**Background**
A maker of science kits wants a small walking robot that runs on a saltwater fuel cell: a magnesium plate, salt water and air make the current. A child of 8 or older builds it, doses it and watches it walk on a table. Its character is a diver in an old round helmet. The maker is a plastic toy moulder. Its large press has no side-core pulls, so any moulding over 70 mm needs a mould that opens straight. Factory handwork stops at the electrical parts; the child does the rest.

**Goals**
- Walk for 1 hour at 45 strides a minute or more, on one cell of 1.5 V open circuit and 0.06 W.
- Carry at least 4 ml of salt water, given in doses of no more than 0.2 ml.
- Stop as soon as the cell is uncovered, without a separate step.
- Let the child change the magnesium plate without tools.

**Constraints**
- 60,000 a year, at a factory cost of no more than US$6 for the packed kit.
- While walking, no more than 105 mm wide, 110 mm deep and 135 mm high.
- Mass no more than 100 g.
- Bear a child's hand pressing down on the body with 20 N, and 0.2 N m on any control turned by hand.
- Go together without tools, glue or any push above 80 N.
- Spilt salt water must not reach the drive.
- Meet the toy safety rules for this age, including the limits on lead.

**Design reasoning**

**What 0.06 W can move**

The cell gives about 1.2 V at 50 mA. Two motors could steer, but each would get half of very little, and the cost aim has no room for the second. One motor therefore drives both legs. A 6 × 12 mm coreless motor gives about 0.04 mN m at 9,000 rpm, which is 0.04 mN m × 942 rad/s = 0.038 W.

I estimate that a step asks for 3 mN m at the crankshaft, mostly friction. A worm drive is compact, but at 160:1 and 35% efficiency it gives 0.04 × 160 × 0.35 = 2.2 mN m, too little. Four spur stages at about 90% each give 0.04 × 160 × 0.65 = 4.2 mN m, and about 13 at stall. The speed is 9,000/160 = 56 turns a minute.

**A ball that stands on one foot at a time**

The helmet is a ball 76 mm across. Its skin is 1.3 mm ABS: a closed ball of that wall weighs 4π × 37.35² × 1.3 × 0.00105 = 24 g. At 2 mm it would weigh 36 g, over a third of the allowance.

Four legs would be steadier, but would double the joints and their friction. I use two opposed cranks of 7 mm throw. Each drives a 14 mm link down to a foot, and the foot also slides and rolls on a rail hung under the body. The crank's fore-and-aft motion slides the foot 14 mm. Its up-and-down motion rolls the foot about 18 degrees either way, so the body leans over one foot and lifts the other about 5 mm.

At full lean the middle of the ball stands about 9 mm inside the loaded foot's inner edge. That is the work of the foot's inner wing. With the outer frame alone, the middle would fall just outside the foot.

**One moulding sets every gear centre**

Splitting the body left and right would put the two ends of each shaft in different mouldings, and a seam through the cell's bay. I split it front and rear. The gear rods, the crankshaft and the motor all lie across the front shell, in forks and a cradle open to the back. A gearbox plate on four pegs closes them.

The stages are 8:40 at module 0.4, 10:40 twice at module 0.5, and 12:24 at module 0.75. The first three wheels run loose on two 2 mm steel rods, and the two green gears are the same piece. The output gear and both cranks are pressed on a 2.5 mm hexagonal rod. Bearings are plain moulded plastic; the cost aim rules out bought ones at these speeds and loads. A 4.7 mm neck in each crank runs in the front shell.

Both shells come from moulds that open straight. Two square hooks join them, and the portholes snap over collars split by the seam, so they ring the joint as well.

**Feet that must not jam**

The rail's lower bar is 3 mm acetal. The slider that clips the foot to it is only 12.4 mm long and could cock, so a grooved runner along the foot's wing bears the bar. I still expect it to lock if friction rises above about 0.3, so it is greased. If the grease doesn't last the hour, the slider must be longer, and the rail with it, as the 14 mm slide already fills the bar.

**Salt water by the click**

A squeeze bulb is cheaper, but its dose depends on the child. I use a syringe on the back, driven by a handwheel through an 11-tooth pinion and a rack. Each 15 degree click moves the piston π × 0.75 × 11/24 = 1.08 mm. In the 14.5 mm bore that is at most 0.18 ml. The 29 mm stroke holds about 4.6 ml.

A silicone tube, 4 mm outside and 2 mm inside, carries each dose over the crown to the cell. Two short lengths of the same tube make the robot's mouth.

**A face that is also the switch**

A bought switch costs money and could be left on while the cell is handled. Instead each of the two face doors carries a spring terminal. Shut, the left one touches the air cathode's tab and the right one the magnesium's. Opening either door breaks the circuit. A clamp at the crown and one at the chin hold both doors.

The air cathode is 15.8 × 28.7 mm over its main area, or 4.5 cm², so 50 mA is 11 mA/cm². A cloth separates it from the magnesium, and a ribbed plate squeezes the stack in an open case. Air reaches the cathode through a 2.2 mm gap. The case's back stands 2.9 mm above its front, and the bay's floor is closed below the latch windows, so a spill runs forward, away from the gears.

**How the pieces are made**

At 60,000 a year nearly everything is injection moulded, with 0.6 degrees of draft on most walls. Shells, doors, feet, tank and cell case are ABS. Links, rails, rack and most gears are acetal, for low friction. The motor pinion, output gear and cranks are nylon, which suits their pressed fits. Side covers, portholes, cranks and rails each serve both sides from one mould.

The piston cap is compression moulded silicone. Terminals are stamped from 0.1 mm stainless spring strip. The round rods are cropped from lead-free steel wire and the hexagonal one is cut from bar; all are nickel plated. Motor, tube, magnesium and cathode are bought.

**Wires, building and service**

Two leads run from the motor through windows in the cell bay to the doors. A fork on each contact holder takes the pull off the solder. No lead crosses a leg joint. The factory solders the terminals and presses on the motor pinion.

The child lays the three shafts in the front shell, then adds motor, plate, rails, rear shell and portholes. Next come syringe, cell, doors, clamps and hose, and last the feet and links. Most of the child's pressed fits grip on narrow ribs or corners that crush, which keeps the push low. To change the magnesium, open the face, pull off the hose, pinch out the case and lift its plate.

**Check against the brief**

- **Stride rate:** to be tested. It is 56 a minute at rated torque, but the margin, 4.2 against an estimated 3 mN m, is thin.
- **One hour on one cell:** to be tested. The magnesium is ample: 0.4 g × 2.2 Ah/g = 0.88 Ah in theory, against 0.05 Ah.
- **Salt water:** met, about 4.6 ml against 4, in doses of at most 0.18 ml against 0.2.
- **Stops when uncovered; plate changed without tools:** met.
- **Size while walking:** met, within 105 × 110 × 135 mm. Width is about 91 mm at full lean, depth 97 mm with a handwheel knob pointing down, height 120 mm over the hose.
- **Mass:** met on estimate, 70 to 80 g against 100; a full tank would add about 5 g.
- **20 N on the body:** to be tested. With all of it on one link, the crank's neck sees 20 × 16.2/9.1 = 36 MPa, leaving out the steel rod inside. All of it at the tip of one rail pin gives 20 × 2.4/1.36 = 35 MPa. Damp nylon yields near 45 MPa and acetal near 65, but the neck's corners and the pin's root are sharp and need a radius.
- **0.2 N m on the handwheel:** to be tested. It puts 0.2/0.004125 = 48 N on the rack, about 37 MPa in a pinion tooth.
- **Pushes under 80 N:** to be tested. The highest estimate is the gearbox plate, 4 × 18 = 72 N. A porthole may need 88 N to come off again.
- **Spills:** to be tested. The tank holds more than the case, whose empty pocket is under 16.8 × 6.4 × 23.4 mm = 2.5 ml. The child must stop at the fill line. Nothing enforces that, and if the robot tips, a surplus could reach the bay's latch and lead windows. A drip from the tank can pass the windows in the back for the tank's foot and the pump's clips. All these windows need a rim or shield.
- **Tools, glue and large moulds:** met. Every join snaps or presses, and the shells, alone over 70 mm, open straight.
- **Toy safety:** to be tested; the steel is lead-free, but the solder, motor and colours still need proof.
- **Cost:** not costed, so the US$6 stays open until moulding, bought parts, soldering and packing are added up. One motor, shared moulds, one size of tube, moulded bearings and no screws or switch all serve it.

design.py (build123d, millimetres) builds the pieces and their assembly, and ends with product, the parts list, where each made piece names the folder of its shop programs. Its other words: bodies: what moves as one, the first standing still; joins: how the copies of a body hold; joints: a tree, each at 0 in the pose drawn; flexible: thin and springy; loops: pins that close a linkage; couples: gears, screws, belts and cables; followers: pushed along until they touch; cables: drawn only; order: each copy with the way it comes from, and how far; show: about six seconds of the product at work; bends: pressed aside as the other moves; in_place: wound, tied or threaded where it sits; limbs: a latch, tab or flap that bends as part of its piece; yearly: how many are made in a year; spec: the ratings, loads, sizes and flows of such a product; turn: leaves its place by turning; drives: what moves each axis; balances: it walks, flies, swims or balances. Part 1 of 3:

FILE: design.py
"""Saltwater fuel cell walking robot: a ball-shaped toy that waddles on one motor, fed by a magnesium-air cell."""

from functools import cache
from math import acos, atan2, cos, degrees, hypot, pi, radians, sin, sqrt, tan

from build123d import *


# The body's sizes count from the middle of the ball: x to the robot's left, y to its back, z up.
BALL_R = 38
WALL = 1.3
RIB = 1.3
DRAFT = 0.6
PLAY = 0.2  # running play on a diameter
GRIP, CRUSH = 0.08, 0.09  # interference of press fits, and of crush ribs
CRUSH_RIB, CRUSH_BAND = 0.3, 0.2  # across a round crush rib and a flat one, which give under a child's thumb
BARB, SLIT = 0.22, 1  # beads that strip off a mould, and the slits that free a spring
HOOK, HOOK_T, HOOK_W, HOOK_L = 0.55, 1.5, 3, 7  # square hooks that hold the shells and the hinges
HOOK_ROOM = 0.2  # between a hook's barb and its catch

# Portholes and door hinges lie on two spokes in the seam
SPOKE_ANGLE = 25
COLLAR_ANGLE = 29  # where a collar leaves the ball
PORT_D, PORT_SEAT, PORT_H = 23.4, 39.2, 5.3
SPIGOT_D, PEEP_D = 21, 14.5
PORT_BEAD, PORT_PIP = 0.16, 10  # the depth of a collar's groove, and the degrees that a pip of the porthole spans

# Front shell
FACE_ARC = ((-18.3, 33.3), (-24.6, 5), (-33.5, -17.9))  # the doors' seat, as y and z
BAY_Z, BAY_HALF_W, BAY_HALF_H = 7.7, 26.8, 23.9
BOSS_X, BOSS_Z = 22, -5
BOSS_BORE, BOSS_WALL, BOSS_FLOOR = 4.4, 1.05, 2.4
HINGE_OUT, HINGE_Y, HINGE_FLOOR = 32, -17.8, -14.2
HINGE_HALF, KNUCKLE_HALF, KNUCKLE_D, HINGE_PIN_D = 5.3, 3.1, 4.4, 2.2
CHEEK_BACK, CHEEK_TOP = 3, 2.7  # from the hinge's axis
PEG_D, PEG_SQUARE, HINGE_HOOK_OUT, HINGE_HOOK_HALF = 2.2, 1.7, 0.9, 4.6
LEAD_WINDOW = ((6, 19.4, 0.8), (18, 19.4, 0.8), (17.6, 24.4, 2), (11, 28.4, 4), (6, 29.6, 0.8))  # x, z and radius
ANVIL_Z = (14.1, 18.2)
BAY_PAD = ((10.5, -18), (10.5, -1.5, 0.8), (17, -1, 8), (23.5, -4), (23.5, -18))  # x, z and radius

# Clamps
TOP_PIVOT, TOP_TILT, TOP_REACH, TOP_KNEE = (-9, 39.8), 23.5, 19.5, (-12, -1)
TOP_HALVES = (9.3, 8.6, 7.9)  # half the loop's width at its pivot, knee and barrel
LOOP_D, TOP_BARREL_D, CROWN_HALF, CROWN_EAR = 2.7, 5, 4.5, 6.4
JAW_T, JAW_RELIEF, JAW_LIP = 1.25, 2.8, 0.17  # the crown's upper jaw, how far in front of the bar it is cut free, and its lips
CATCH_RAMP, HORN_CATCH = 35, 0.55  # the barrel's flat, in degrees from its swing, and how far a horn reaches over it
CHIN_PIVOT, CHIN_BAR_D, CHIN_HALF, CHIN_TILT = (-25.5, -25.5), 2.6, 3.6, 30
MOUTH_RISE, MOUTH_LOW, MOUTH_HIGH = 5.3, 1.7, 16.9  # axes of the mouth's two barrels, from the chin bar
MOUTH_D, MOUTH_LOW_D, MOUTH_HALF, MOUTH_REACH = 8.4, 5.4, 9.5, 20.2
MOUTH_LIP = (19.1, 5.8)  # where the lip's bead snaps over the doors' tongues, from the chin bar

# Face
DOOR_GAP, EAR = 0.1, (23.4, -5.8)
DOOR_RIB_D, DOOR_SPOKES = 38, (-20, -52)
EYE_X, EYE_Z, EYE_W, EYE_H, EYE_PROUD = 8.65, 10.1, 5.7, 20.2, 1.2
EYE_PEGS, EYE_PEG_D = (2.9, 18.7), 1.6
LASHES, LASH_W = ((15.25, 5.3, 15.3), (19, 7.5, 13.3)), 2.15  # x, lowest and highest z
LASH_COLLAR = 1
HORN_X, HORN_BACK, HORN_ROOT = (2, 5.8), -23.1, 28.7
TONGUE_X, TONGUE_Z, TONGUE_TIP = (0.5, 6.1), (-13.7, -12.5), -41.55
HORN_STRIP, TONGUE_ROOT = (-26.2, 26.4), (-36.4, -7.9)  # y and z where slits free the strips of the door that carry them
POSTS_X, POST_Z = (6, 12), 23
STRIP_T, STRIP_W, STRIP_R = 0.1, 4.5, 0.8  # the terminals' strip
STRIP_TAIL, STRIP_LEGS, STRIP_BENDS = 4.2, (3.3, 3.9, 1.2), (50, -90)
TAIL_CHAMFER = 1.6  # the tail's corners clear the door's dome
STRIP_FREE = 10  # degrees that the leg is bent further than it sits
STRIP_STOP, STRIP_CORNER = 0.3, 0.8  # the leg's travel to its stop, and the radius of the strip's corners

# Cell: it leans back on the bay's floor
CELL_FOOT, CELL_TILT = (-17.4, -12.4), 10
CASE_HALF, CASE_DEPTH, CASE_H, CASE_WALL = 9.5, 8.6, 24.5, 1.1
CASE_RIBS, WEDGE_Y = (-4.5, 0, 4.5), -3.3
FILL_LINE = 6
LATCH_X, LATCH_LOW, LATCH_T = 10.9, 18, 1.2
LATCH_DEEP, LATCH_BARB, PLATE_CLIP_Z = 10, 0.7, 22
WING_STOP_Y = -7  # a rib inside each wing ends the pinch
AIR_WAY, SPLASH_H = 2.2, 2.9  # the room behind the cathode, and the raised back of the case
STACK_Y = -CASE_WALL - AIR_WAY
SHEET_HALF, SHEET_LOW, SHEET_TOP = 7.9, 1.2, 29.9
TAB_X, TAB_LOW, NOTCH_HALF, SHEET_R = 13.8, 25, 2.8, 0.5
CATHODE_T, FABRIC_T, ANODE_T, ELECTRODE_GAP = 0.4, 0.7, 0.5, 0.5  # the fabric is squeezed into the gap
STACK_T = CATHODE_T + ELECTRODE_GAP + ANODE_T
INLET_Y, INLET_Z, HEAD_HALF, HEAD_DEPTH = -2.4, 31, 6, 5.1
HOSE_D, HOSE_BORE, NIPPLE_L, SWELL_L = 4, 2, 5, 1
NIPPLE_D, NIPPLE_BARB, NIPPLE_NOSE, NOSE_L, NIPPLE_BORE = 2.6, 2.85, 1.9, 1.8, 0.8  # the nose enters the slack tube
HOSE_ARCH = ((-16.2, 33), (-17.6, 48), (-17.1, 58), (-13.6, 65.9), (-6.3, 69.2), (1.2, 65.9))

# Gear train, 160 to 1: module, pinion's teeth, wheel's teeth
MOTOR_MESH, GREEN_MESH, GREY_MESH = (0.4, 8, 40), (0.5, 10, 40), (0.75, 12, 24)
SHIFT, BACKLASH, FINE_ADDENDUM = 0.3, 0.3, 1.15  # in modules; the orange gear has long teeth, and its pinion deep roots
WHEEL_T, PINION_L = 1.6, 3
GATE_SINK, GREY_GATE_R = 0.6, 2.4  # the gears' gates lie under their running faces
ROD_D, ROD_LEAD, LONG_ROD, SHORT_ROD, HEX_AF, HEX_ROD = 2, 0.2, 30, 19, 2.5, 37
ROD_PLAY = 0.05  # the rods stand still in their forks
CRANK_Z = -24
LONG_BEARING, SHORT_BEARING, MOTOR_BEARING = 110, 78, 55  # each axis seen from the one it meshes with, degrees from +y
ORANGE_X, GREEN_X, GREY_X, OUTPUT_X = -4.3, (-2, 0.5), 2.2, 6.4
GREY_L, OUTPUT_L, OUTPUT_FLANGE, SHORT_ROD_X = 8.4, 4.5, 1.2, -6
MOTOR_D, MOTOR_L, MOTOR_SHAFT_D, MOTOR_SHAFT_L, LEAD_D = 6, 12, 0.8, 3, 0.6
MOTOR_X, CRADLE_RIBS = -5.5, (4.5, 10)  # the motor lies beside the orange gear
PLATE_POSTS, PLATE_PROP = ((15, -17), (-15, -17), (5.6, 11), (-5.6, 11)), (11.8, 7.4)

# Legs
COVER_Z, COVER_R, COVER_EDGE, COVER_FLOOR = -27, 16.6, 14, 19.6
COVER_PIN, COVER_PIN_D = (30.5, -6.8), 2.6
THROW, HUB_D, CRANK_PIN_D = 7, 5.6, 3.6
JOURNAL_X, JOURNAL_D, JOURNAL_L, JOURNAL_PLAY = 14.4, 4.7, 1.7, 0.15  # a neck in each crank's hub runs in the front shell
CRANK_END, ARM_IN, ARM_OUT = 12.4, 22.3, 26.6
LINK_X, LINK_L, ANKLE_D, ANKLE_HALF = 30.6, 14, 3, 3
HEAD_POCKETS, SHANK_POCKETS = (-1.9, 0.5), (-6.9, -10.4)
RAIL_X, RAIL_Z, RAIL_DROP, RAIL_D, RAIL_HALF, RAIL_PIN_D = 8, -31, 12.2, 3, 15.1, 2.4
RAIL_TIE_DROP, RAIL_TIE_D = 5.9, 3.4
ANKLE_OUT, ANKLE_UP, SOLE = 22.6, 5.2, -5.9  # from the rail's axis
FOOT_IN, FOOT_TOE, FOOT_HEEL, FOOT_BAR, FOOT_H = 3.7, -27.6, 20.6, 5, 4.6
WING_IN, WING_TOE, WING_H, WING_R = -5.7, -19.6, 3, 6.5
TREADS, FOOT_RIBS = (-11.4, -13.5, -15.6), (-14, -3.5, 7)
RUNNER_TOP = -1
SLIDER_HALF, SLIDER_TAB, SLIDER_WALL = 6.2, 2.7, 1.2
SLIDER_CATCH = 1.35  # from the slider's feet down to its hooks

# Pump: z runs up the tank, y out of the robot's back
PUMP_TILT, PUMP_OUT = 20, 25.5
BACK_RIM, BACK_FLOOR, BACK_Z, BACK_R = 4.3, -3, 10.2, 21
TANK_R, TANK_BASE, TANK_FOOT, TANK_TOP, TANK_NECK, TANK_NIPPLE = 9, 2.5, 7.5, 42, 46, 8
LUG_Z, LUG_D, LUG_X = 21.5, 4, 13
LUG_JAWS = ((25.2, 26.8, 14.8, BACK_RIM), (30, 33.1, 13.4, 2.9))  # lowest and highest z in the body, outer x, and end
LUG_LIP_X, LUG_LIP_L = (9.7, 12.5), 3
LUG_CATCH, LUG_WINDOW_Y, SHUT_OFF = 0.4, 11, 3  # a lip's reach over its lug; where its window starts, and its taper
BORE_D, BORE_TOP, BORE_DRAFT = 14.5, 40, 0.52  # the bore of a 10 ml syringe, which the red cap is sized for
CAP_BASE, CAP_TOP, CAP_LIP, LIP_Z, LIP_T = 3.8, 11, 0.15, 6.3, 0.7
BUTTON_NECK, BUTTON_D, BUTTON_Z = 6, 8.8, 6.2
RACK_END, RACK_HEEL, RACK_HALF, RACK_LINE = -51, -43, 2.85, 2.1
FIRST_TICK, TICK_PITCH, TICKS = -18.5, 2, 4
PUMP_MODULE, PUMP_TEETH, PUMP_SHIFT, CLICKS = 0.75, 11, 0.3, 24  # a click gives 0.17 ml, which the fabric soaks up
WHEEL_Z, SPINDLE_D, SPINDLE_FLATS, STUB_D, SPINDLE_TOP = -8, 5, 3.6, 4, 20.1
HOUSING_HALF, HOUSING_LOW, HOUSING_TOP = 13.3, -17.2, 14.9
CLIP_Z, CLIP_HALF, CLIP_GAP, CLIP_T, CLIP_BEND = -7.6, 3, 1.8, 1.4, -11
PADDLE_X, PADDLE_HALF, PADDLE_TOP = 16.9, 5.2, 11.6
CLICK_R, CLICK_ROOT, HANDWHEEL_R, HANDWHEEL_Y, HANDWHEEL_TURN = 4.8, -5.5, 11.2, 22.4, 20
PIP_H, PIP_HALF, CLICK_NOTCH, SPINDLE_FLOAT = 0.75, 0.9, 0.55, 0.1  # the click still lifts with the spindle pushed out
SPOKE_RISE, WHEEL_SPOKES = 30, 4


def polar(origin, length, angle):
    return origin[0] + length * cos(radians(angle)), origin[1] + length * sin(radians(angle))


def along(place, direction):
    return (place * Pos(*direction)).position - place.position


def centres(mesh):
    return mesh[0] * (mesh[1] + mesh[2]) / 2


TOP_BARREL = polar(TOP_PIVOT, -TOP_REACH, TOP_TILT)
CRANK_AXIS = (0, CRANK_Z)
LONG_AXIS = polar(CRANK_AXIS, centres(GREY_MESH), LONG_BEARING)
SHORT_AXIS = polar(LONG_AXIS, centres(GREEN_MESH), SHORT_BEARING)
MOTOR_AXIS = polar(LONG_AXIS, centres(MOTOR_MESH), MOTOR_BEARING)
PLATE_Y = MOTOR_AXIS[0]
SEAT_OFF = PLAY + RIB / 2
SEATS = ((LONG_AXIS, ORANGE_X - SEAT_OFF), (LONG_AXIS, GREY_X + GREY_L + SEAT_OFF),
         (SHORT_AXIS, GREEN_X[0] - SEAT_OFF), (SHORT_AXIS, GREEN_X[0] + WHEEL_T + PINION_L + SEAT_OFF))
HOOK_X = BOSS_X + HOOK_T / 2
WHEEL_X = RACK_LINE + PUMP_MODULE * (PUMP_TEETH / 2 + PUMP_SHIFT)
STROKE = BORE_TOP - CAP_TOP

# Frames of the slanted groups, in the body
SPOKE = Rot(0, -SPOKE_ANGLE, 0)  # x runs out through the left porthole
PUMP = Rot(PUMP_TILT, 0, 0) * Pos(0, PUMP_OUT, 0)
CELL = Pos(0, *CELL_FOOT) * Rot(-CELL_TILT, 0, 0)
STACK = CELL * Pos(0, STACK_Y, CASE_H) * Rot(-DRAFT, 0, 0) * Pos(0, 0, -CASE_H)  # on the case's drafted ribs
CHIN = Pos(0, *CHIN_PIVOT) * Rot(90 + CHIN_TILT, 0, 0)  # y runs up the bottom clamp, z out of the chin
CROWN = Pos(0, *TOP_PIVOT) * Rot(TOP_TILT, 0, 0)  # -y runs along the top clamp
FLIP = Rot(0, 0, 180)  # takes a piece of the left side to the right
FAR = 80  # beyond every piece


# ---------------------------------------------------------------- sketches and features

def rect(u0, u1, v0, v1, r=0):
    with BuildSketch() as sketch:
        with Locations(((u0 + u1) / 2, (v0 + v1) / 2)):
            RectangleRounded(abs(u1 - u0), abs(v1 - v0), r) if r else Rectangle(abs(u1 - u0), abs(v1 - v0))
    return sketch.sketch


def disc(u, v, d):
    with BuildSketch() as sketch:
        with Locations((u, v)):
            Circle(d / 2)
    return sketch.sketch


def slot(a, b, width):
    with BuildSketch() as sketch:
        SlotCenterPoint(((a[0] + b[0]) / 2, (a[1] + b[1]) / 2), b, width)
    return sketch.sketch


def outline(*corners):
    """A polygon; a third number rounds that corner."""
    turn = sum(a[0] * b[1] - b[0] * a[1] for a, b in zip(corners, corners[1:] + corners[:1]))
    with BuildSketch() as sketch:
        Polygon(*[c[:2] for c in corners[::1 if turn > 0 else -1]], align=None)
        for u, v, *radius in corners:
            if radius:
                fillet(sketch.vertices().sort_by_distance((u, v, 0))[0], radius[0])
    return sketch.sketch


def prism(sketch, axis, start, end, taper=0):
    """The sketch extruded along "x" (it shows y, z), "y" (x, z) or "z" (x, y); it narrows toward the end by the taper."""
    plane, way = {"x": (Plane.YZ, 1), "y": (Plane.XZ, -1), "z": (Plane.XY, 1)}[axis]
    base = plane.offset(way * start)
    pull = base.z_dir * (way if end > start else -way)
    with BuildPart() as body:
        extrude(base * sketch, abs(end - start), dir=pull)
        if taper:
            sides = [face for face in body.faces() if abs(face.normal_at().dot(pull)) < 0.5]
            draft(sides, Plane(base.origin, z_dir=pull), taper)
    return body.part


def turned(profile, axis="z", centre=(0, 0), arc=360):
    """A half section (radius, height) revolved about an axis through the centre, which is given as for a prism."""
    place = {"x": Pos(0, *centre) * Rot(0, 90, 0), "y": Pos(centre[0], 0, centre[1]) * Rot(-90, 0, 0), "z": Pos(*centre)}[axis]
    with BuildPart() as body:
        revolve(Plane.XZ * profile, Axis.Z, arc)
    return place * body.part


def cone(d_start, d_end, axis, start, end, centre=(0, 0)):
    return turned(outline((0, start), (d_start / 2, start), (d_end / 2, end), (0, end)), axis, centre)


def pin(d, axis, start, end, centre=(0, 0), lead=0.3):
    """A round pin with a lead-in at its end."""
    shoulder = end - lead * (1 if end > start else -1)
    return turned(outline((0, start), (d / 2, start), (d / 2, shoulder), (d / 2 - lead, end), (0, end)), axis, centre)


def split_peg(d, length, barb, root):
    """Along z and slit from the root on; beyond its length a barb springs out to either side in y."""
    r, tip = d / 2, length + 1.5
    head = outline((0, length), (r - barb - 0.03, length), (r - 0.03, length + BARB), (r - barb - 0.4, tip - 0.1), (0, tip - 0.1))
    with BuildPart() as peg:
        add(turned(outline((0, 0), (r, 0), (r, length), (r - 0.02, tip - 0.3), (r - 0.3, tip), (0, tip))))
        add([turned(head, "z", (0, out)) for out in (-barb, barb)])
        cut(prism(rect(-d, d, -SLIT / 2, SLIT / 2), "z", root, tip + 1, -DRAFT))
    return peg.part


def hook():
    """A springy hook that stands on the origin and runs along +y; its barb looks to +x, with a square catch and a lead-in of 30 degrees."""
    lean, tip = HOOK_L * tan(radians(DRAFT)), HOOK_L + 2.3
    side_view = outline((-HOOK_T - lean, 0), (-lean, 0), (0, HOOK_L), (HOOK, HOOK_L),
                        (HOOK - 0.01, HOOK_L + 0.5), (HOOK - 1.05, tip), (0.03 - HOOK_T, tip))
    return prism(side_view, "z", -HOOK_W / 2, HOOK_W / 2)


def hook_window(plan, y):
    """What a hook passes through, from that y to its catch, with a lead-in."""
    return prism(rect(*plan), "y", y + HOOK_L, y, -DRAFT) + prism(rect(*plan), "y", y + 0.7, y, -35)


def ribbed_peg(d, start, end, centre):
    """A square peg along y for a hole of that size: a long taper leads it in, and its four narrow corners crush."""
    r, half, length = (d + CRUSH) / 2, PEG_SQUARE / 2, end - start
    profile = outline((0, start), (r, start), (r, start + length / 3), (r - 0.08, start + 0.9 * length), (r - 0.35, end), (0, end))
    return turned(profile, "y", centre) & prism(Pos(*centre) * rect(-half, half, -half, half), "y", start, end)


def hump(sketch, axis, low, parting, high):
    """A prism with draft to both sides of its parting."""
    return prism(sketch, axis, parting, low, DRAFT) + prism(sketch, axis, parting, high, DRAFT)


def beyond(y, toward=FAR):
    """All that lies on one side of that y."""
    return prism(rect(-FAR, FAR, -FAR, FAR), "y", y, toward)


def globe(radius):
    """A ball with its poles and seam out of the face's way."""
    return Rot(0, 0, 90) * Solid.make_sphere(radius)


def cut(tools):
    add(tools, mode=Mode.SUBTRACT)


def keep(tool):
    add(tool, mode=Mode.INTERSECT)


def pair(solid, plane=Plane.YZ):
    return [solid, solid.mirror(plane)]


def handed(solid, side):
    """The left piece as it is (side 1), or its mirror image for the right (side -1)."""
    with BuildPart() as piece:
        add(solid)
        if side < 0:
            mirror(about=Plane.YZ, mode=Mode.REPLACE)
    return piece.part


def gear(module, teeth, shift, grow=0, addendum=None, dedendum=1.25, stout=False):
    """An involute outline of 20 degrees with its first tooth on +x; grow widens it into a socket.

    Stout teeth leave the backlash to their mate, and spread toward their roots.
    """
    pitch = module * teeth / 2
    base = pitch * cos(radians(20))
    addendum = addendum or (0.85 if teeth < 14 else 1)
    root, tip = pitch + module * (shift - dedendum) + grow, pitch + module * (shift + addendum) + grow
    thinning, spread = (0, 0.22 * module) if stout else (BACKLASH / 2, 0)

    def involute(radius):
        angle = acos(min(base / radius, 1))
        return tan(angle) - angle

    def flank(radius, middle, side, wider=0):
        half = (module * (pi / 2 + 2 * shift * tan(radians(20)) - thinning) + 2 * grow) / (2 * pitch) + wider / radius
        return polar((0, 0), radius, middle + side * degrees(half + involute(pitch) - involute(radius)))

    low, edges = max(base, root), []
    for k in range(teeth):
        middle = 360 * k / teeth
        for side in (-1, 1):
            edges.append(Edge.make_three_point_arc(*(flank(r, middle, side) for r in (low, (low + tip) / 2, tip))))
            foot = flank(root, middle, side, spread), flank((root + low) / 2, middle, side, spread / 4), flank(low, middle, side)
            if root < base:
                edges.append(Edge.make_three_point_arc(*foot) if stout else Edge.make_line(*foot[::2]))
        edges.append(Edge.make_line(flank(tip, middle, -1), flank(tip, middle, 1)))
        edges.append(Edge.make_line(flank(root, middle, 1, spread), flank(root, middle + 360 / teeth, -1, spread)))
    return Face(Wire(edges))


def hexagon(across_flats):
    with BuildSketch() as sketch:
        RegularPolygon(across_flats / 2, 6, major_radius=False)
    return sketch.sketch


def hex_socket():
    """A socket for the hex rod, with a crush rib on every other flat."""
    with BuildSketch() as sketch:
        add(hexagon(HEX_AF + 0.06))
        with PolarLocations((HEX_AF - CRUSH + CRUSH_RIB) / 2, 3, 30):
            Circle(CRUSH_RIB / 2, mode=Mode.SUBTRACT)
    return sketch.sketch


# ---------------------------------------------------------------- the skin and what is cut from it

@cache
def helmet(side, inset=0):
    """Half of the ball with its two collars: side -1 is the front. With an inset it is the room inside."""
    radius, spigot = BALL_R - inset, (SPIGOT_D + GRIP) / 2 - inset
    leave = polar((0, 0), radius, 90 - COLLAR_ANGLE)
    if inset:
        neck = (spigot, PORT_SEAT + 0.3)
        collar = [(spigot - 0.2, PORT_SEAT + 2.6 - inset), (PEEP_D / 2 - 0.3, PORT_SEAT + 2.9 - inset), (0, PORT_SEAT + 3.2 - inset)]
    else:
        neck = (PORT_D / 2 - 0.1, PORT_SEAT - 0.08)
        collar = [(spigot - PORT_BEAD, PORT_SEAT), (spigot - PORT_BEAD, PORT_SEAT + 0.6), (spigot, PORT_SEAT + 0.9),
                  (spigot, PORT_SEAT + 1.9), (spigot - 1.2, PORT_SEAT + 2.9), (0, PORT_SEAT + 3.4)]
    with BuildSketch() as section:
        with BuildLine():
            ball = ThreePointArc((0, -radius), (radius, 0), leave)
            TangentArc(leave, neck, tangent=ball % 1)
            Polyline(neck, *collar, (0, -radius))
        make_face()
    with BuildPart() as half:
        revolve(SPOKE * (Plane.ZX * section.sketch), Axis((0, 0, 0), along(SPOKE, (-side, 0, 0))), 180)
        split(bisect_by=Plane.YZ, keep=Keep.TOP)
        mirror(about=Plane.YZ)
    return half.part


def beyond_face(gap=0):
    """All that lies in front of the doors' seat."""
    with BuildSketch() as side_view:
        with BuildLine():
            arc = ThreePointArc(*[(y - gap, z) for y, z in FACE_ARC])
            top, bottom = arc @ 0 - (arc % 0) * 1.5, arc @ 1 + (arc % 1) * 1.5
            Polyline(arc @ 0, top, (-FAR, top.Y), (-FAR, bottom.Y), bottom, arc @ 1)
        make_face()
    return prism(side_view.sketch, "x", -FAR, FAR)


def bay(grow=0):
    """The cell's bay in the face."""
    with BuildPart() as room:
        for y, less in ((-40, -0.35), (0, 0.45)):
            with BuildSketch(Plane.XZ.offset(-y)):
                with Locations((0, BAY_Z)):
                    Ellipse(BAY_HALF_W + grow - less, BAY_HALF_H + grow - less)
        loft(ruled=True)
        keep(CELL * beyond(grow, -FAR))
    return room.part


def hinge_pocket(grow=0):
    inner, neck, wide = HINGE_OUT - HINGE_PIN_D / 2 - 0.2 - grow, KNUCKLE_HALF + 0.35 + grow, HINGE_HALF + 0.25 + grow
    outer = HINGE_OUT + 3.3 + grow
    plan = outline((25, -neck), (inner, -neck), (inner, -wide), (outer, -wide), (outer, wide), (inner, wide), (inner, neck), (25, neck))
    return SPOKE * prism(plan, "y", -26, HINGE_FLOOR + grow, DRAFT)


def hinge_window(grow=0):
    """In the spoke's frame: the slot in a pocket's floor for the hinge piece's two hooks."""
    x, wide, long = HINGE_OUT + HINGE_HOOK_OUT, HOOK_W / 2 + 0.05 + grow, HINGE_HOOK_HALF + 0.05 + grow
    return x - wide, x + wide, -long, long


def hinge_holes():
    return pair(SPOKE * hook_window(hinge_window(), HINGE_FLOOR))


def dish(grow=0):
    """The round recess in the back, with the tank's channel and the rack's groove."""
    with BuildPart() as room:
        add(cone(2 * (BACK_R + grow) - 1.2, 2 * (BACK_R + grow) + 0.4, "y", 8, 42, (0, BACK_Z)))
        groove = RACK_HALF + 0.2 + grow
        section = outline((-groove, BACK_FLOOR - 2), (groove, BACK_FLOOR - 2), (groove + 0.3, 14), (-groove - 0.3, 14))
        add(PUMP * prism(section, "z", -10, -40))
        keep(PUMP * beyond(BACK_FLOOR - grow))
        channel = TANK_R + 0.15 + grow
        with BuildSketch(PUMP * Pos(0, 0, TANK_BASE + 1)):
            Circle(channel)
            Polygon((-channel, 0), (channel, 0), (channel + 0.3, 14), (-channel - 0.3, 14), align=None)
        extrude(amount=TANK_TOP)
    return room.part


def lug_pocket(grow=0):
    _, y, z = (PUMP * Pos(0, 0, LUG_Z)).position
    half = LUG_D / 2 + 0.25 + grow
    floor, flare = y - half, 14 * tan(radians(PUMP_TILT + DRAFT))
    side_view = outline((floor, z - half), (floor + 14, z - half - 0.2), (floor + 14, z + half + flare - 0.6), (floor, z + half - 0.6))
    return prism(side_view, "x", 5, 20) & prism(rect(0, LUG_X + 0.5 + grow, 0, FAR), "y", floor + 14, floor, DRAFT)


def lug_lip():
    """The lip on a pocket's lower jaw that the tank's lug clips behind, and the window through which the mould reaches its catch."""
    _, y, z = (PUMP * Pos(0, 0, LUG_Z)).position
    seat = LUG_D / 2 + 0.03
    wrap = PUMP_TILT + degrees(acos((LUG_D / 2 - LUG_CATCH) / seat))
    (crest, top), low = polar((y, z), seat, wrap - 90), z - seat - 0.32
    catch = (crest, top), (crest - (top - low) / tan(radians(wrap)), low)
    lip = outline(*catch, (crest + LUG_LIP_L, low), (crest + RIB, top - 0.05, 1))
    window = outline(*catch, (LUG_WINDOW_Y, low - 0.08), (LUG_WINDOW_Y, top + (crest - LUG_WINDOW_Y) * tan(radians(SHUT_OFF))))
    width = prism(rect(*LUG_LIP_X, 0, FAR), "y", LUG_WINDOW_Y, crest + LUG_LIP_L, SHUT_OFF)
    return [prism(side_view, "x", 0, 20) & width for side_view in (lip, window)]


def underside():
    """The openings for the two side covers, and the one between them for the rails."""
    flank = prism(disc(0, COVER_Z, 2 * COVER_R + PLAY), "x", COVER_EDGE - 0.1, FAR)
    return [*pair(flank), prism(rect(-COVER_EDGE, COVER_EDGE, -FAR, RAIL_Z + 4), "y", -RAIL_HALF - PLAY, RAIL_HALF + PLAY)]


def peep_holes():
    return pair(SPOKE * prism(disc(0, 0, PEEP_D), "x", PORT_SEAT, PORT_SEAT + 3.6))


def rail_boss(side):
    """Takes the two rails' pivots at the underside's edge."""
    plan = rect(-RAIL_X - 3.5, RAIL_X + 3.5, RAIL_Z - 3, RAIL_Z + 2, 0.8)
    inner = side * (RAIL_HALF + PLAY)
    return prism(plan, "y", inner, inner + side * 3.2, DRAFT) - globe(BALL_R - WALL / 2)


def chin_slot(toward):
    """The slot for the bottom clamp, from the chin bar toward that y."""
    return prism(rect(-CHIN_HALF - 0.15, CHIN_HALF + 0.15, -FAR, -19.8), "y", CHIN_PIVOT[0], toward, -DRAFT)


def half_shell(side, inner_bodies):
    """What both shells share: the skin, hollowed round the inner bodies, with its seats for covers, rails and portholes."""
    with BuildPart() as room:
        add(helmet(side, WALL))
        cut(inner_bodies)
        cut(pair(cone(5, 5.5, "y", side * 1.4, side * 24, COVER_PIN)))
        cut(prism(rect(-RAIL_X - 3, RAIL_X + 3, -FAR, RAIL_Z + 2.4), "y", side * (RAIL_HALF + PLAY), side * 26, -DRAFT))
    with BuildPart() as shell:
        add(helmet(side))
        cut(room.part)
        cut(peep_holes())
        cut(underside())
        cut(prism(rect(-FAR, FAR, -FAR, RAIL_Z - 2.9), "y", -FAR, FAR))
        add(rail_boss(side))
        # a funnel leads each cover's pin and each rail's pivot into its hole
        mouth = side * (RAIL_HALF + PLAY)
        cut(pair(cone(COVER_PIN_D + PLAY, COVER_PIN_D - 0.1, "y", side, side * 17, COVER_PIN)))
        cut(pair(cone(COVER_PIN_D + 1.3, COVER_PIN_D, "y", side * 1.4, side * 2.2, COVER_PIN)))
        cut(pair(prism(disc(RAIL_X, RAIL_Z, RAIL_PIN_D + PLAY), "y", side * RAIL_HALF, side * (RAIL_HALF + 2.5))))
        cut(pair(cone(RAIL_PIN_D + (1.7 if side > 0 else 0.8), RAIL_PIN_D, "y", mouth, mouth + side * 0.6, (RAIL_X, RAIL_Z))))
    return shell.part


def crown_jaw():
    """The mouth of the clip on the crown, which takes the top clamp's bar from behind; a slot in front of the bar lets the upper jaw spring."""
    (y, z), r = TOP_PIVOT, LOOP_D / 2 + 0.06
    lips = r - JAW_LIP
    mouth = outline((y, z - lips), (y + 1, z - lips), (y + 2.2, z - r), (1, BALL_R + 0.05),
                    (1, z + r + 0.6), (y + 2.2, z + r + 0.2), (y + 1, z + lips), (y, z + lips))
    relief = outline((y - JAW_RELIEF, z + 0.25, 0.4), (y, z + 0.2), (y, z + r - 0.01), (y - JAW_RELIEF, z + r - 0.05, 0.5))
    return prism(mouth + disc(y, z, 2 * r) + relief, "x", -CROWN_HALF - 0.1, CROWN_HALF + 0.1)


def ear_gaps(front):
    """Between the crown's side ears and the ledges under them, from that y to the seam."""
    (y, z), r = TOP_PIVOT, LOOP_D / 2 + 0.06
    gap = outline((front, z - r - 0.06), (y + 2.2, z - r), (1, BALL_R + 0.05), (1, z + r), (front, z + r + 0.1))
    return pair(prism(gap, "x", CROWN_HALF - 0.15, CROWN_EAR + 0.1))


def crown():
    """The clip for the top clamp, with an ear and a ledge at either side."""
    (y, z), r = TOP_PIVOT, LOOP_D / 2 + 0.06
    top = z + r + JAW_T
    side_view = outline((0, 37), (0, 38.5), (y + 2.2, 38.5), (y + 2.2, top + 0.06), (y - 3.9, top, 1.6), (y - 5.3, 34.4), (y, 36))
    ears = outline((0, 37), (0, 38.5), (y + 2.2, 38.5), (y + 2.2, top - 0.1), (y - 1.4, top - 0.2, 0.8), (y - 2, 35.2), (y, 36))
    with BuildPart() as clip:
        add(prism(side_view, "x", -FAR, FAR) & prism(rect(-CROWN_HALF, CROWN_HALF, 0, FAR), "y", 0, -20, DRAFT))
        brow = [edge for edge in clip.edges() if abs(edge.center().X) > 4 and edge.center().Z > 38 and edge.center().Y < y - 2]
        fillet(brow + [edge for edge in clip.edges() if abs(edge.center().X) > 4 and edge.center().Z > top - 0.1], 0.6)
        add((prism(ears, "x", -FAR, FAR) & prism(rect(-CROWN_EAR, CROWN_EAR, 0, FAR), "y", 0, -20, DRAFT)) - ear_gaps(y - 3))
    return clip.part


def hose_notch(grow=0):
    y, r = -16.2, HOSE_D / 2 + 0.25 + grow
    return prism(disc(0, y, 2 * r) + outline((-r, y), (r, y), (r + 0.1, -24), (-r - 0.1, -24)), "z", 28, 39)


def front_boss(grow=0):
    return cone(BOSS_BORE + 2 * grow, 5.4 + 2 * grow, "y", BOSS_FLOOR * (grow / BOSS_WALL - 1), -34, (BOSS_X, BOSS_Z))


def hook_width():
    """A shell hook's drafted width."""
    return prism(rect(0, FAR, BOSS_Z - HOOK_W / 2 + 0.01, BOSS_Z + HOOK_W / 2 - 0.01), "y", 0, 12, DRAFT)


def under_barb(end, back=0):
    """The window in a front boss's floor, through which the mould reaches the catch of its hook."""
    root = HOOK_X - HOOK_L * tan(radians(DRAFT)) - back
    bore = cone(BOSS_BORE, BOSS_BORE - 0.025 * (end + BOSS_FLOOR), "y", -BOSS_FLOOR, end, (BOSS_X, BOSS_Z))
    return bore & prism(rect(root, FAR, -FAR, FAR), "y", -FAR, FAR)


def rear_boss(grow=0):
    return cone(BOSS_BORE + 2 * grow, 6.8 + 2 * grow, "y", 0 if grow else HOOK_L - HOOK_ROOM, 38, (BOSS_X, BOSS_Z))


def floor_y(z):
    """The middle of the bay's floor at that height."""
    return CELL_FOOT[0] + WALL / 2 + (z - CELL_FOOT[1]) * tan(radians(CELL_TILT))


def floor_rib(x, z, half_height, tip):
    rib = prism(rect(x - RIB / 2 - 0.06, x + RIB / 2 + 0.06, z - half_height, z + half_height), "y", floor_y(z - half_height), tip, DRAFT)
    return rib & CELL * beyond(WALL / 2)


def fork(axis, width, mouth):
    """The slot for a shaft, as y and z: open to the back, where it flares."""
    (y, z), half = axis, width / 2
    return slot(axis, (mouth + 2, z), width) + outline((mouth - 0.9, z - half), (mouth, z - half - 0.5), (mouth, z + half + 0.5),
                                                       (mouth - 0.9, z + half))


def crank_seat():
    """A fork for the left crank's neck, tied to the plate's post above it; the crank's collar lies behind it."""
    half, reach = JOURNAL_L / 2 - PLAY, JOURNAL_D / 2
    across = JOURNAL_X - half, JOURNAL_X + half
    with BuildPart() as seat:
        add(prism(rect(*across, CRANK_Z - 4, CRANK_Z + 4), "y", reach, -32, -DRAFT))
        add(prism(rect(*across, CRANK_Z, PLATE_POSTS[0][1]), "y", PLATE_Y - 0.5, -32, -DRAFT))
        keep(globe(BALL_R - WALL / 2))
        cut(prism(fork(CRANK_AXIS, JOURNAL_D + JOURNAL_PLAY, reach), "x", 0, 20))
    return seat.part


@cache
def make_front_shell():
    sleeve_in, *sleeve_plan = hinge_window(WALL)
    inner = [bay(WALL), hose_notch(WALL), *pair(hinge_pocket(WALL)), *pair(front_boss(BOSS_WALL)),
             *pair(SPOKE * prism(rect(sleeve_in - 0.8, *sleeve_plan), "y", HINGE_FLOOR, HINGE_FLOOR + HOOK_L - HOOK_ROOM, DRAFT)),
             prism(rect(-CHIN_HALF - 1.6, CHIN_HALF + 1.6, CHIN_PIVOT[1] - 2.4, CHIN_PIVOT[1] + 2.6), "y", -34, CHIN_PIVOT[0] + 2.2, DRAFT)]
    with BuildPart() as shell:
        add(half_shell(-1, inner))
        cut(beyond_face())
        add(crown())
        cut(crown_jaw())
        # bay, hinge pockets, hose notch and cored bosses
        cut([bay(), *pair(hinge_pocket())])
        add(pair(prism(outline(*BAY_PAD), "y", -10, -20) & bay(WALL / 2) & CELL * beyond(-0.25)))
        cut(pair(front_boss()))
        cut(hose_notch())
        cut(hinge_holes())
        # a hook on each boss holds the rear shell
        cut(pair(under_barb(0.1)))
        add(pair(Pos(HOOK_X, 0, BOSS_Z) * hook() & hook_width()))
        # windows for the leads and the cell's latches, and the cell's rests; below the latches the floor is shut against spills
        cut(pair(prism(outline(*LEAD_WINDOW), "y", -14, -6)))
        window = (CASE_HALF - LATCH_T - 0.1, LATCH_X + LATCH_T + 0.1)
        cut(pair(CELL * prism(rect(*window, LATCH_LOW - 0.25, CASE_H + 0.25), "y", -1, 2)))
        add(prism(rect(-2.6, 2.6, CELL_FOOT[1] - 1.4, CELL_FOOT[1] - 0.05), "y", CELL_FOOT[0] + 0.4, CELL_FOOT[0] - 7, DRAFT))
        for side, behind in ((1, 0), (-1, CATHODE_T + ELECTRODE_GAP)):
            anvil = prism(rect(side * (POSTS_X[1] - 1.4), side * (POSTS_X[1] + 1.4), *ANVIL_Z), "y", -11.8, -20, DRAFT)
            add(anvil & STACK * prism(rect(-FAR, FAR, 0, FAR), "y", -behind, WALL / 2 - STACK_Y))
        # chin bar
        cut([chin_slot(-42), chin_slot(-10)])
        add(prism(disc(*CHIN_PIVOT, CHIN_BAR_D), "x", -CHIN_HALF - 1, CHIN_HALF + 1))
        # gearbox: forks for all three shafts, end stops for the rods, the motor's cradle, posts for the plate
        for (y, z), x in SEATS:
            add(floor_rib(x, z, 2.3, y + 2))
            cut(prism(fork((y, z), ROD_D + ROD_PLAY, y + 2), "x", x - 1, x + 1))
        for (y, z), start, length in ((LONG_AXIS, -LONG_ROD / 2, LONG_ROD), (SHORT_AXIS, SHORT_ROD_X, SHORT_ROD)):
            add([floor_rib(x, z, 1.2, y + 1) for x in (start - 0.8, start + length + 0.8)])
        add([floor_rib(MOTOR_X - back, MOTOR_AXIS[1], 4.2, PLATE_Y) for back in CRADLE_RIBS])
        cut(prism(slot(MOTOR_AXIS, polar(MOTOR_AXIS, 2, MOTOR_BEARING), MOTOR_D), "x", MOTOR_X - 3, MOTOR_X - 11.5))
        for x, z in PLATE_POSTS:
            root = floor_y(z) if z > 0 else -sqrt((BALL_R - WALL / 2) ** 2 - x * x - z * z)
            add(cone(3.6, 3.1, "y", root - (z < 0) * 2, PLATE_Y, (x, z)) & globe(BALL_R - WALL / 2))
            add(ribbed_peg(PEG_D, PLATE_Y, PLATE_Y + 2.7, (x, z)))
        add(pair(crank_seat()))
    return shell.part


def tank_window():
    return PUMP * prism(rect(-TANK_R - 0.25, TANK_R + 0.25, TANK_BASE - 0.15, TANK_FOOT + 0.15), "y", -TANK_R - 3, 0)


def clip_window():
    plan = rect(HOUSING_HALF - WALL - 0.05, HOUSING_HALF + CLIP_GAP + CLIP_T + 0.05, CLIP_Z - CLIP_HALF - 0.1, CLIP_Z + CLIP_HALF + 0.1)
    return PUMP * prism(plan, "y", BACK_FLOOR - 2, BACK_FLOOR + 1)


def floor_block(plan, top):
    """A block that stands on the recess's floor, drawn along the mould's pull, as far out as that y of the pump."""
    z, tilt = plan.bounding_box().center().Y, radians(PUMP_TILT)
    y = (PUMP_OUT + BACK_FLOOR - z * sin(tilt)) / cos(tilt)
    return prism(plan, "y", y - 3, y + 12, DRAFT) & PUMP * prism(rect(-FAR, FAR, -FAR, FAR), "y", BACK_FLOOR - WALL / 2, top)

@cache
def make_rear_shell():
    with BuildPart() as shell:
        # a web ties each boss to the recess's wall
        web = prism(slot((BOSS_X, BOSS_Z), (BOSS_X - 5, BOSS_Z + 3.5), 5), "y", BALL_R, 20, DRAFT) & PUMP * beyond(BACK_FLOOR - WALL)
        add(half_shell(1, [dish(WALL), *pair(lug_pocket(WALL)), *pair(rear_boss(BOSS_WALL)), *pair(web)]))
        # the bosses stand out as far as the recess's rim, and blend into it
        blend = outline((BOSS_X + 2.3, BOSS_Z + 3.4), (BOSS_X - 1.6, BOSS_Z + 6, 4), (BOSS_X - 2.4, BOSS_Z + 9), (BOSS_X - 10, BOSS_Z - 1.6),
                        (BOSS_X - 6, BOSS_Z - 0.6, 4), (BOSS_X - 2.6, BOSS_Z - 3.2))
        add(pair((cone(9.3, 9, "y", 24, 38, (BOSS_X, BOSS_Z)) + prism(blend, "y", 28, 36, DRAFT)) - globe(BALL_R - WALL / 2)))
        cut(PUMP * beyond(BACK_RIM))
        cut(dish())
        # a jaw below and above each of the tank's lugs
        for low, high, out, end in LUG_JAWS:
            jaw = floor_block(rect(TANK_R + 0.45, out, low, high), end)
            add(pair(jaw - globe(BALL_R - WALL / 2) if low > LUG_JAWS[0][1] else jaw))
        cut([*pair(lug_pocket()), *pair(rear_boss())])
        lip, window = lug_lip()
        cut(pair(window))
        add(pair(lip))
        cut(pair(hook_window((HOOK_X - HOOK_T - HOOK - 0.1, HOOK_X + 0.03, BOSS_Z - HOOK_W / 2, BOSS_Z + HOOK_W / 2), 0)))
        cut([tank_window(), *pair(clip_window())])
        cut(prism(rect(3 - RAIL_X, RAIL_X - 3, RAIL_Z - 1.7, RAIL_Z + 1), "y", RAIL_HALF, RAIL_HALF + 2.2))  # cores the rails' boss
        # four posts keep the gearbox plate on its pegs
        add([cone(2.8, 3.4, "y", PLATE_Y + 2.85, 34, post) & globe(BALL_R - WALL / 2) for post in PLATE_POSTS[:2]])
        add(pair(cone(2.2, 2.8, "y", PLATE_Y + WALL + 0.05, 24, PLATE_PROP) - dish(WALL / 2)))
        # the pinion's bearing, and opposite it a rib that keeps the rack in mesh; both are drawn along the mould's pull
        _, y, z = (PUMP * Pos(0, BACK_FLOOR - WALL / 2, WHEEL_Z)).position
        cut(prism(slot((WHEEL_X, z - 0.12), (WHEEL_X, z + 0.12), STUB_D + 0.12), "y", y - 3, y + 3))
        add(floor_block(rect(-RACK_HALF - 1.9, -RACK_HALF - 0.01, z - 1.7, z + 3.5), RACK_HALF - 0.5))
        # the pointer that the rack's ticks are read against
        _, y, z = (PUMP * Pos(0, RACK_HALF, FIRST_TICK - TICK_PITCH)).position
        add(floor_block(rect(-6.5, -RACK_HALF - 0.4, z - 2.2, z + 1.6), RACK_HALF - 0.25))
        add(floor_block(outline((-RACK_HALF - 0.8, z), (-5.9, z + 1.1), (-5.9, z - 1.1)), RACK_HALF))
    return shell.part


@cache
def make_porthole():
    r, bore, mouth = PORT_D / 2, (SPIGOT_D + PLAY) / 2, (SPIGOT_D + GRIP / 2) / 2
    with BuildPart() as cap:
        with BuildSketch(Plane.XZ):
            with BuildLine():
                Polyline((bore, 1.9), (bore, 0), (r, 0), (r - 0.03, 1.7))
                corner = TangentArc((r - 0.03, 1.7), (r - 2.6, 4.4), tangent=(-0.02, 1))
                TangentArc((0, PORT_H), corner @ 1, tangent=(1, 0))
                Line((0, PORT_H), (0, PORT_H - 1.2))
                TangentArc((0, PORT_H - 1.2), (bore - 1.6, 3.25), tangent=(1, 0))
                TangentArc((bore, 1.9), (bore - 1.6, 3.25), tangent=(0, 1))
            make_face()
        revolve(axis=Axis.Z)
        # four ribs bear on the collar's end
        add([Rot(0, 0, 45 + 90 * k) * prism(rect(PEEP_D / 2 + 0.2, bore - 1.6, -0.5, 0.5), "z", 4, 3.1) for k in range(4)])
        # under each rib a pip snaps into the collar's groove; between them the rim is free to flex
        pip = outline((bore + 0.2, 0), (mouth, 0), (mouth - PORT_BEAD, 0.6), (bore, 1.05), (bore + 0.2, 1.05))
        add([Rot(0, 0, 45 + 90 * k - PORT_PIP / 2) * turned(pip, arc=PORT_PIP) for k in range(4)])
    return cap.part


def scoop(grow=0):
    """The side cover's hollow, in which the crank turns."""
    return cone(26.4 + 2 * grow, 31.4 + 2 * grow, "x", COVER_FLOOR - grow, 38, (0, COVER_Z))


@cache
def make_side_cover():
    x, z = COVER_PIN
    with BuildPart() as cover:
        add(prism(disc(0, COVER_Z, 2 * COVER_R), "x", COVER_EDGE + 0.1, FAR))
        keep(Rot(0, 0, 180) * Solid.make_sphere(BALL_R))
        cut(Rot(0, 0, 180) * Solid.make_sphere(BALL_R - WALL) - scoop(1.1))
        # tab with the two pins that the shells trap
        add(hump(rect(-1.1, 1.1, COVER_Z + 15, z + 1.3), "x", x - 1.3, x, 37) & globe(BALL_R - WALL - 0.15))
        add(pair(pin(COVER_PIN_D, "y", 0, 5, COVER_PIN), Plane.XZ))
        cut(scoop())
        # the collar that the crank passes through, and a cross of ribs behind it
        add(cone(8.6, 8.5, "x", COVER_FLOOR - 0.5, COVER_FLOOR - 3, CRANK_AXIS))
        cross = rect(-12.5, 12.5, CRANK_Z - 0.5, CRANK_Z + 0.5) + rect(-0.5, 0.5, CRANK_Z - 8, CRANK_Z + 10)
        add(prism(cross, "x", COVER_FLOOR - 0.5, COVER_FLOOR - 1.7))
        cut(prism(disc(*CRANK_AXIS, HUB_D + 0.6), "x", COVER_FLOOR - 4, COVER_FLOOR + 1))
    return cover.part


# ---------------------------------------------------------------- face

def strip_path():
    """The middle line of a terminal, as y and z from its hole: each bend's start, middle and end, between the two tips."""
    radius, heading = STRIP_R + STRIP_T / 2, -90
    at = (-STRIP_T / 2, -STRIP_LEGS[0])
    points = [(-STRIP_T / 2, STRIP_TAIL)]
    for bend, leg in zip(STRIP_BENDS, STRIP_LEGS[1:]):
        inward = heading + (90 if bend > 0 else -90)
        centre = polar(at, radius, inward)
        points += [polar(centre, radius, inward + 180 + bend * part) for part in (0, 0.5, 1)]
        heading += bend
        at = polar(points[-1], leg, heading)
    return points + [at], centre


def contact_y(side):
    """Where a terminal's back lies, so that its nose touches the tab: the cathode's on the left, the anode's on the right."""
    (y, z), lean = strip_path()[1], radians(CELL_TILT + DRAFT)
    face = (STACK * Pos(0, -CATHODE_T if side > 0 else -STACK_T, 0)).position
    return face.Y + (POST_Z + z - face.Z) * tan(lean) - (STRIP_R + STRIP_T) / cos(lean) - y


def lash_bars(grow, start, end):
    return [prism(slot((x, low + LASH_W / 2), (x, high - LASH_W / 2), LASH_W + grow), "y", start, end, DRAFT) for x, low, high in LASHES]


def door_arm():
    """The door's arm, out to its knuckle; in the spoke's frame."""
    r = KNUCKLE_D / 2
    side_view = outline((25.5, -27.4), (28, -26.6, 2), (HINGE_OUT + 0.6, HINGE_Y - r + 0.2),
                        (HINGE_OUT, HINGE_Y), (HINGE_OUT - r, HINGE_Y - 0.4), (27.2, -23.6))
    with BuildPart() as arm:
        add(prism(side_view + disc(HINGE_OUT, HINGE_Y, KNUCKLE_D), "z", -KNUCKLE_HALF - 1, KNUCKLE_HALF + 1))
        keep(hump(rect(20, 40, -KNUCKLE_HALF, KNUCKLE_HALF), "y", -32, HINGE_Y, -12))
        add(pair(pin(HINGE_PIN_D, "z", 0, HINGE_HALF - 0.1, (HINGE_OUT, HINGE_Y)), Plane.XY))
    return arm.part


def horn_notch():
    """Frees the horn's back and the strip of the door under it, and lets the hose through."""
    outer = HORN_X[1] + 0.1 + SLIT
    slit = slot((outer - SLIT / 2, HORN_STRIP[1] + SLIT / 2), (outer - SLIT / 2, 32), SLIT)
    return prism(rect(-1, outer, HORN_ROOT, FAR) + slit, "y", -30, -10)


def barrel_section(grow=0):
    """The top clamp's barrel in the clamp's frame: round, but for a corner behind, whose upper flat the horns catch on."""
    r = TOP_BARREL_D / 2 + grow
    corner = (r, r * tan(radians(CATCH_RAMP / 2)))
    return Pos(-TOP_REACH, 0) * (disc(0, 0, 2 * r) + outline((0, 0), (r, 0), corner, polar((0, 0), r, CATCH_RAMP)))


def horn():
    """It rises behind the top clamp's barrel, and its lip lies on the barrel's flat."""
    (y, z), r = TOP_BARREL, TOP_BARREL_D / 2
    under, nose = (tuple((CROWN * Pos(0, r - TOP_REACH - HORN_CATCH, up)).position)[1:] for up in (1, 2.5))
    side_view = outline((y + r + 0.05, HORN_ROOT - 0.8), (y + r + 0.05, z), under, (*nose, 0.5),
                        (HORN_BACK - 0.7, nose[1] + 0.05, 1), (HORN_BACK - 0.1, z), (HORN_BACK, HORN_ROOT - 0.8))
    return prism(side_view, "x", *HORN_X) - CROWN * prism(barrel_section(0.04), "x", 0, 10)


def strip_stop(side):
    """A web under the door's outer post: the terminal's tip meets it before the strip can take a set."""
    (y, z), back = strip_path()[0][-1], contact_y(side)
    face, clear = back + y - STRIP_T / 2 - STRIP_STOP, back - STRIP_T - 0.3
    side_view = outline((-36, POST_Z + z - 1), (face, POST_Z + z - 0.8, 0.4), (face, POST_Z + z + 0.9),
                        (clear, POST_Z - STRIP_LEGS[0] - 1), (clear, POST_Z - 1.5), (-36, POST_Z - 1.5))
    return prism(side_view, "x", 0, 20) & prism(rect(POSTS_X[1] - 0.5, POSTS_X[1] + 0.5, 0, FAR), "y", face + 0.1, -36, -DRAFT)


def door_scoops():
    return [SPOKE * prism(slot((27.8, v), (34, v), 3), "y", -10, -40) for v in (-KNUCKLE_HALF - 1.3, KNUCKLE_HALF + 1.3)]


@cache
def door(side):
    inside, middle = globe(BALL_R - WALL), globe(BALL_R - WALL / 2)
    post_end = contact_y(side) - STRIP_T
    with BuildPart() as leaf:
        add(globe(BALL_R))
        keep(beyond_face(DOOR_GAP))
        # a cupped ear for the fingernail, over the shell's boss
        ear = outline((0, -24), (3.9, -24), (3.7, -31.9, 0.6), (2.6, -31.9, 0.4), (2.5, -29.9, 0.8), (0, -29.9))
        outer_side = prism(Pos(*EAR) * Rot(0, 0, -SPOKE_ANGLE) * rect(-1.4, 5, -5, 5), "y", -24, -33)
        add(turned(ear, "y", EAR) & outer_side & beyond_face(DOOR_GAP))
        cut(inside)
        # stiffening ribs on the inside: an arc, two spokes, and a lip along the seam
        ribs = (disc(0, 0, DOOR_RIB_D + 1) - disc(0, 0, DOOR_RIB_D - 1)) & rect(TONGUE_X[1] + SLIT + 1, FAR, -FAR, -4)
        ribs += [Rot(0, 0, angle) * rect(DOOR_RIB_D / 2, 24.5, -0.5, 0.5) for angle in DOOR_SPOKES]
        ribs += rect(0, DOOR_GAP + 1, TONGUE_ROOT[1] - BAY_Z + 0.5, HORN_STRIP[1] - BAY_Z - 1.5)
        add((prism(Pos(0, BAY_Z) * ribs, "y", -20, -40) & middle) - globe(BALL_R - WALL - 0.8))
        keep(prism(rect(DOOR_GAP, FAR, -FAR, FAR), "y", -FAR, 0))
        cut(door_scoops())
        add(SPOKE * door_arm())
        # two springy catches: the horn for the top clamp, and the tongue for the bottom clamp
        cut(horn_notch())
        add(horn())
        (low, high), edge = TONGUE_Z, TONGUE_X[1] + 0.1
        tongue = outline((-34.5, high + 0.05), (TONGUE_TIP, high, 0.58), (TONGUE_TIP, low, 0.58), (-34.5, low - 0.05))
        add((prism(tongue, "x", 0, 10) & prism(rect(*TONGUE_X, -FAR, 0), "y", -34.5, TONGUE_TIP - 1, DRAFT)) - middle)
        cut(prism(rect(-1, edge + SLIT, low - 0.2 - SLIT, TONGUE_ROOT[1]) - rect(-2, edge, low - 0.2, 0), "y", -30, -42))
        # posts for the contact holder, holes for the eye and the lashes
        for x in POSTS_X:
            add(cone(4.2, 4.6, "y", post_end, -32, (x, POST_Z)) & middle)
            cut(prism(disc(x, POST_Z, PEG_D), "y", post_end + 1, post_end - 5))
        add(strip_stop(side) & middle)
        cut([prism(slot((EYE_X, z), (EYE_X, z + out), EYE_PEG_D), "y", -28, -40) for z, out in zip(EYE_PEGS, (-BARB, BARB))])
        add([(bar & middle) - globe(BALL_R - WALL - LASH_COLLAR) for bar in lash_bars(2.2, -40, -25)])
        cut(lash_bars(0, -25, -40))
    return handed(leaf.part, side)


def make_left_door():
    return door(1)


def make_right_door():
    return door(-1)


@cache
def make_hinge_piece():
    """Two cheeks that take the door's pins, each over a hook that holds it in the shell; the origin is on the hinge's axis."""
    floor, seat = HINGE_FLOOR - HINGE_Y, HINGE_PIN_D + PLAY
    with BuildPart() as piece:
        side_view = outline((-1.2, floor), (CHEEK_BACK, floor), (CHEEK_BACK, -CHEEK_TOP, 2.8), (-1.2, -CHEEK_TOP, 0.9))
        add(prism(side_view, "z", -HINGE_HALF, HINGE_HALF))
        cut(prism(rect(-5, 5, -5, floor - 1.2), "z", -KNUCKLE_HALF - 0.15, KNUCKLE_HALF + 0.15))
        cut(prism(slot((0, 0), (-5, 0), seat), "z", -10, 10))
        add(pair(Pos(HINGE_HOOK_OUT, floor, HINGE_HOOK_HALF) * Rot(0, -90, 0) * hook(), Plane.XY))
    return piece.part


def eye_plan():
    end, half = 2, EYE_H / 2
    with BuildSketch() as plan:
        with BuildLine():
            ThreePointArc((end, end - half - 0.3), (0, -half), (-end, end - half - 0.3))
            ThreePointArc((-end, end - half - 0.3), (-EYE_W / 2, 0), (-end, half - end + 0.3))
            ThreePointArc((-end, half - end + 0.3), (0, half), (end, half - end + 0.3))
            ThreePointArc((end, half - end + 0.3), (EYE_W / 2, 0), (end, end - half - 0.3))
        make_face()
        fillet(plan.vertices(), 1.9)
        with Locations((0, 1.9)):
            SlotOverall(10.8, 2.1, rotation=90, mode=Mode.SUBTRACT)
    return Pos(EYE_X, EYE_Z) * plan.sketch


def crest(part, radius):
    """The edges of a piece that lie on the ball of that radius."""
    return [edge for edge in part.edges() if all(abs((edge @ t).length - radius) < 0.01 for t in (0, 0.5, 1))]


@cache
def eye(side):
    with BuildPart() as ring:
        add(prism(eye_plan(), "y", -25, -42))
        keep(globe(BALL_R + EYE_PROUD))
        fillet(crest(ring, BALL_R + EYE_PROUD), 0.5)
        cut(globe(BALL_R))
        # the ring bows until a barb on each peg springs in behind the door
        for z, inward in zip(EYE_PEGS, (BARB, -BARB)):
            skin = -sqrt(BALL_R ** 2 - EYE_X ** 2 - z ** 2)
            add(pin(EYE_PEG_D + 0.02, "y", skin - 0.6, skin + 3, (EYE_X, z)))
            add(pin(EYE_PEG_D - 0.02, "y", skin, skin + 2.6, (EYE_X, z + inward), 0.4) & globe(BALL_R - WALL - 0.05))
    return handed(ring.part, side)


def make_left_eye():
    return eye(1)


def make_right_eye():
    return eye(-1)


@cache
def lashes(side):
    (x0, low0, high0), (x1, low1, high1) = LASHES
    behind = BALL_R - WALL - LASH_COLLAR
    with BuildPart() as piece:
        add(lash_bars(-0.06, -25, -40))
        keep(globe(BALL_R + EYE_PROUD))
        fillet(crest(piece, BALL_R + EYE_PROUD), 0.6)
        # the bars slip through the door from behind, until bands that crush grip in its collars
        for x, low, high in LASHES:
            half = CRUSH_BAND / 2
            bands = Pos(x, (low + high) / 2) * (rect(-2, 2, -half, half) + rect(-half, half, -FAR, FAR))
            grip = prism(slot((x, low + LASH_W / 2), (x, high - LASH_W / 2), LASH_W + CRUSH), "y", -25, -40, DRAFT)
            add(grip & prism(bands, "y", -20, -40) & globe(BALL_R - 0.3))
        # a bridge joins the two bars, and stops on the collars
        add(prism(rect(x0, x1, (low1 + high1) / 2 - 0.8, (low1 + high1) / 2 + 0.8), "y", -20, -40) & globe(behind))
        cut(globe(behind - 1))
    return handed(piece.part, side)


def make_left_lashes():
    return lashes(1)


def make_right_lashes():
    return lashes(-1)


@cache
def make_contact_holder():
    """Pegged to a door's two posts, it clamps the terminal against one of them; the origin is between the pegs."""
    half, cheek = (POSTS_X[1] - POSTS_X[0]) / 2, STRIP_W / 2 + 0.1
    with BuildPart() as holder:
        add(prism(rect(-half - cheek - 1, half + cheek + 1, -2.3, 2.8, 0.6), "y", 0, 2.9))
        add(pair(ribbed_peg(PEG_D, 0, -4.6, (half, 0))))
        # ribs keep the terminal from turning; the outer ones end below the door's dome
        add(pair(prism(rect(half + cheek, half + cheek + 1, -1.7, 1.4), "y", 0, -1.6)))
        add(prism(rect(cheek - half, half - cheek, -1.7, 2.2), "y", 0, -1.6))
        cut(pair(prism(rect(0.6, half + cheek - 0.2, -1.2, 1.7, 0.5), "y", 3, 1.3)))
        # the lead is jammed into a fork, which takes the pull off its solder joint
        cleat = outline((-1.5, 2.7), (1.5, 2.7), (1.5, 4.6), (0.55, 4.6), (0.1, 2.9), (-0.1, 2.9), (-0.55, 4.6), (-1.5, 4.6))
        add(pair(prism(Pos(half, 0) * cleat, "y", 1.7, 2.9)))
    return holder.part


@cache
def make_terminal():
    tail, *bends, tip = strip_path()[0]
    with BuildPart() as terminal:
        with BuildSketch(Plane.YZ):
            with BuildLine():
                Line(tail, bends[0])
                ThreePointArc(*bends[:3])
                Line(bends[2], bends[3])
                ThreePointArc(*bends[3:])
                Line(bends[5], tip)
            trace(line_width=STRIP_T)
        extrude(amount=STRIP_W / 2, both=True)
        cut(prism(disc(0, 0, PEG_D + PLAY), "y", -1, 1))
        short = terminal.edges().filter_by(lambda edge: abs(edge.length - STRIP_T) < 1e-3)
        fillet(short.sort_by(Axis.Z)[:2], STRIP_CORNER)
        chamfer(terminal.edges().filter_by(Axis.Y).group_by(Axis.Z)[-1], TAIL_CHAMFER)
    return terminal.part


@cache
def make_top_clamp():
    """The origin is on its pivot."""
    front = (-TOP_REACH, 0)
    with BuildPart() as clamp:
        with BuildLine() as loop:
            FilletPolyline((0, 0, 0), *[(x, *at) for x, at in zip(TOP_HALVES, ((0, 0), TOP_KNEE, front))], (0, *front), radius=2.4)
        with BuildSketch(Plane.YZ):
            Circle(LOOP_D / 2)
        sweep(path=loop.line)
        add(turned(outline((0, 0), (TOP_BARREL_D / 2, 0), (TOP_BARREL_D / 2, 5.1, 0.7), (0, 5.2)), "x", front))
        add(prism(barrel_section(), "x", 0, 4.4))
        # a skirt for the fingernail, and a collar with a tab beside the crown's ear
        skirt = outline((-TOP_REACH - 2.45, 0), (-TOP_REACH - 2.4, -2.9, 0.5), (-TOP_REACH - 1.2, -2.9, 0.5), (-TOP_REACH - 1, 0))
        add(prism(skirt, "x", 0, 4.9) - prism(rect(-3, 3, -5, -2, 1.4), "y", -30, 0))
        add(prism(disc(0, 0, 3.4) + rect(-0.7, 0.7, 0, 2.6, 0.3), "x", CROWN_EAR + 0.1, CROWN_EAR + 1.1))
        mirror(about=Plane.YZ)
        cut(prism(rect(-3.8, 3.8, -TOP_REACH - 1.1, -TOP_REACH + 1.1, 0.6), "z", -3, 1, DRAFT))  # cored from below
    return clamp.part


def nipple(axis, start, way, centre=(0, 0), length=NIPPLE_L):
    """A barbed spigot for the silicone tube 4 x 2, which stretches over it."""
    r, barb = NIPPLE_D / 2, length - NOSE_L
    profile = (0, -0.2), (r, -0.2), (r, barb), (NIPPLE_BARB / 2, barb), (NIPPLE_NOSE / 2, length), (0, length)
    return turned(outline(*[(radius, start + way * out) for radius, out in profile]), axis, centre)
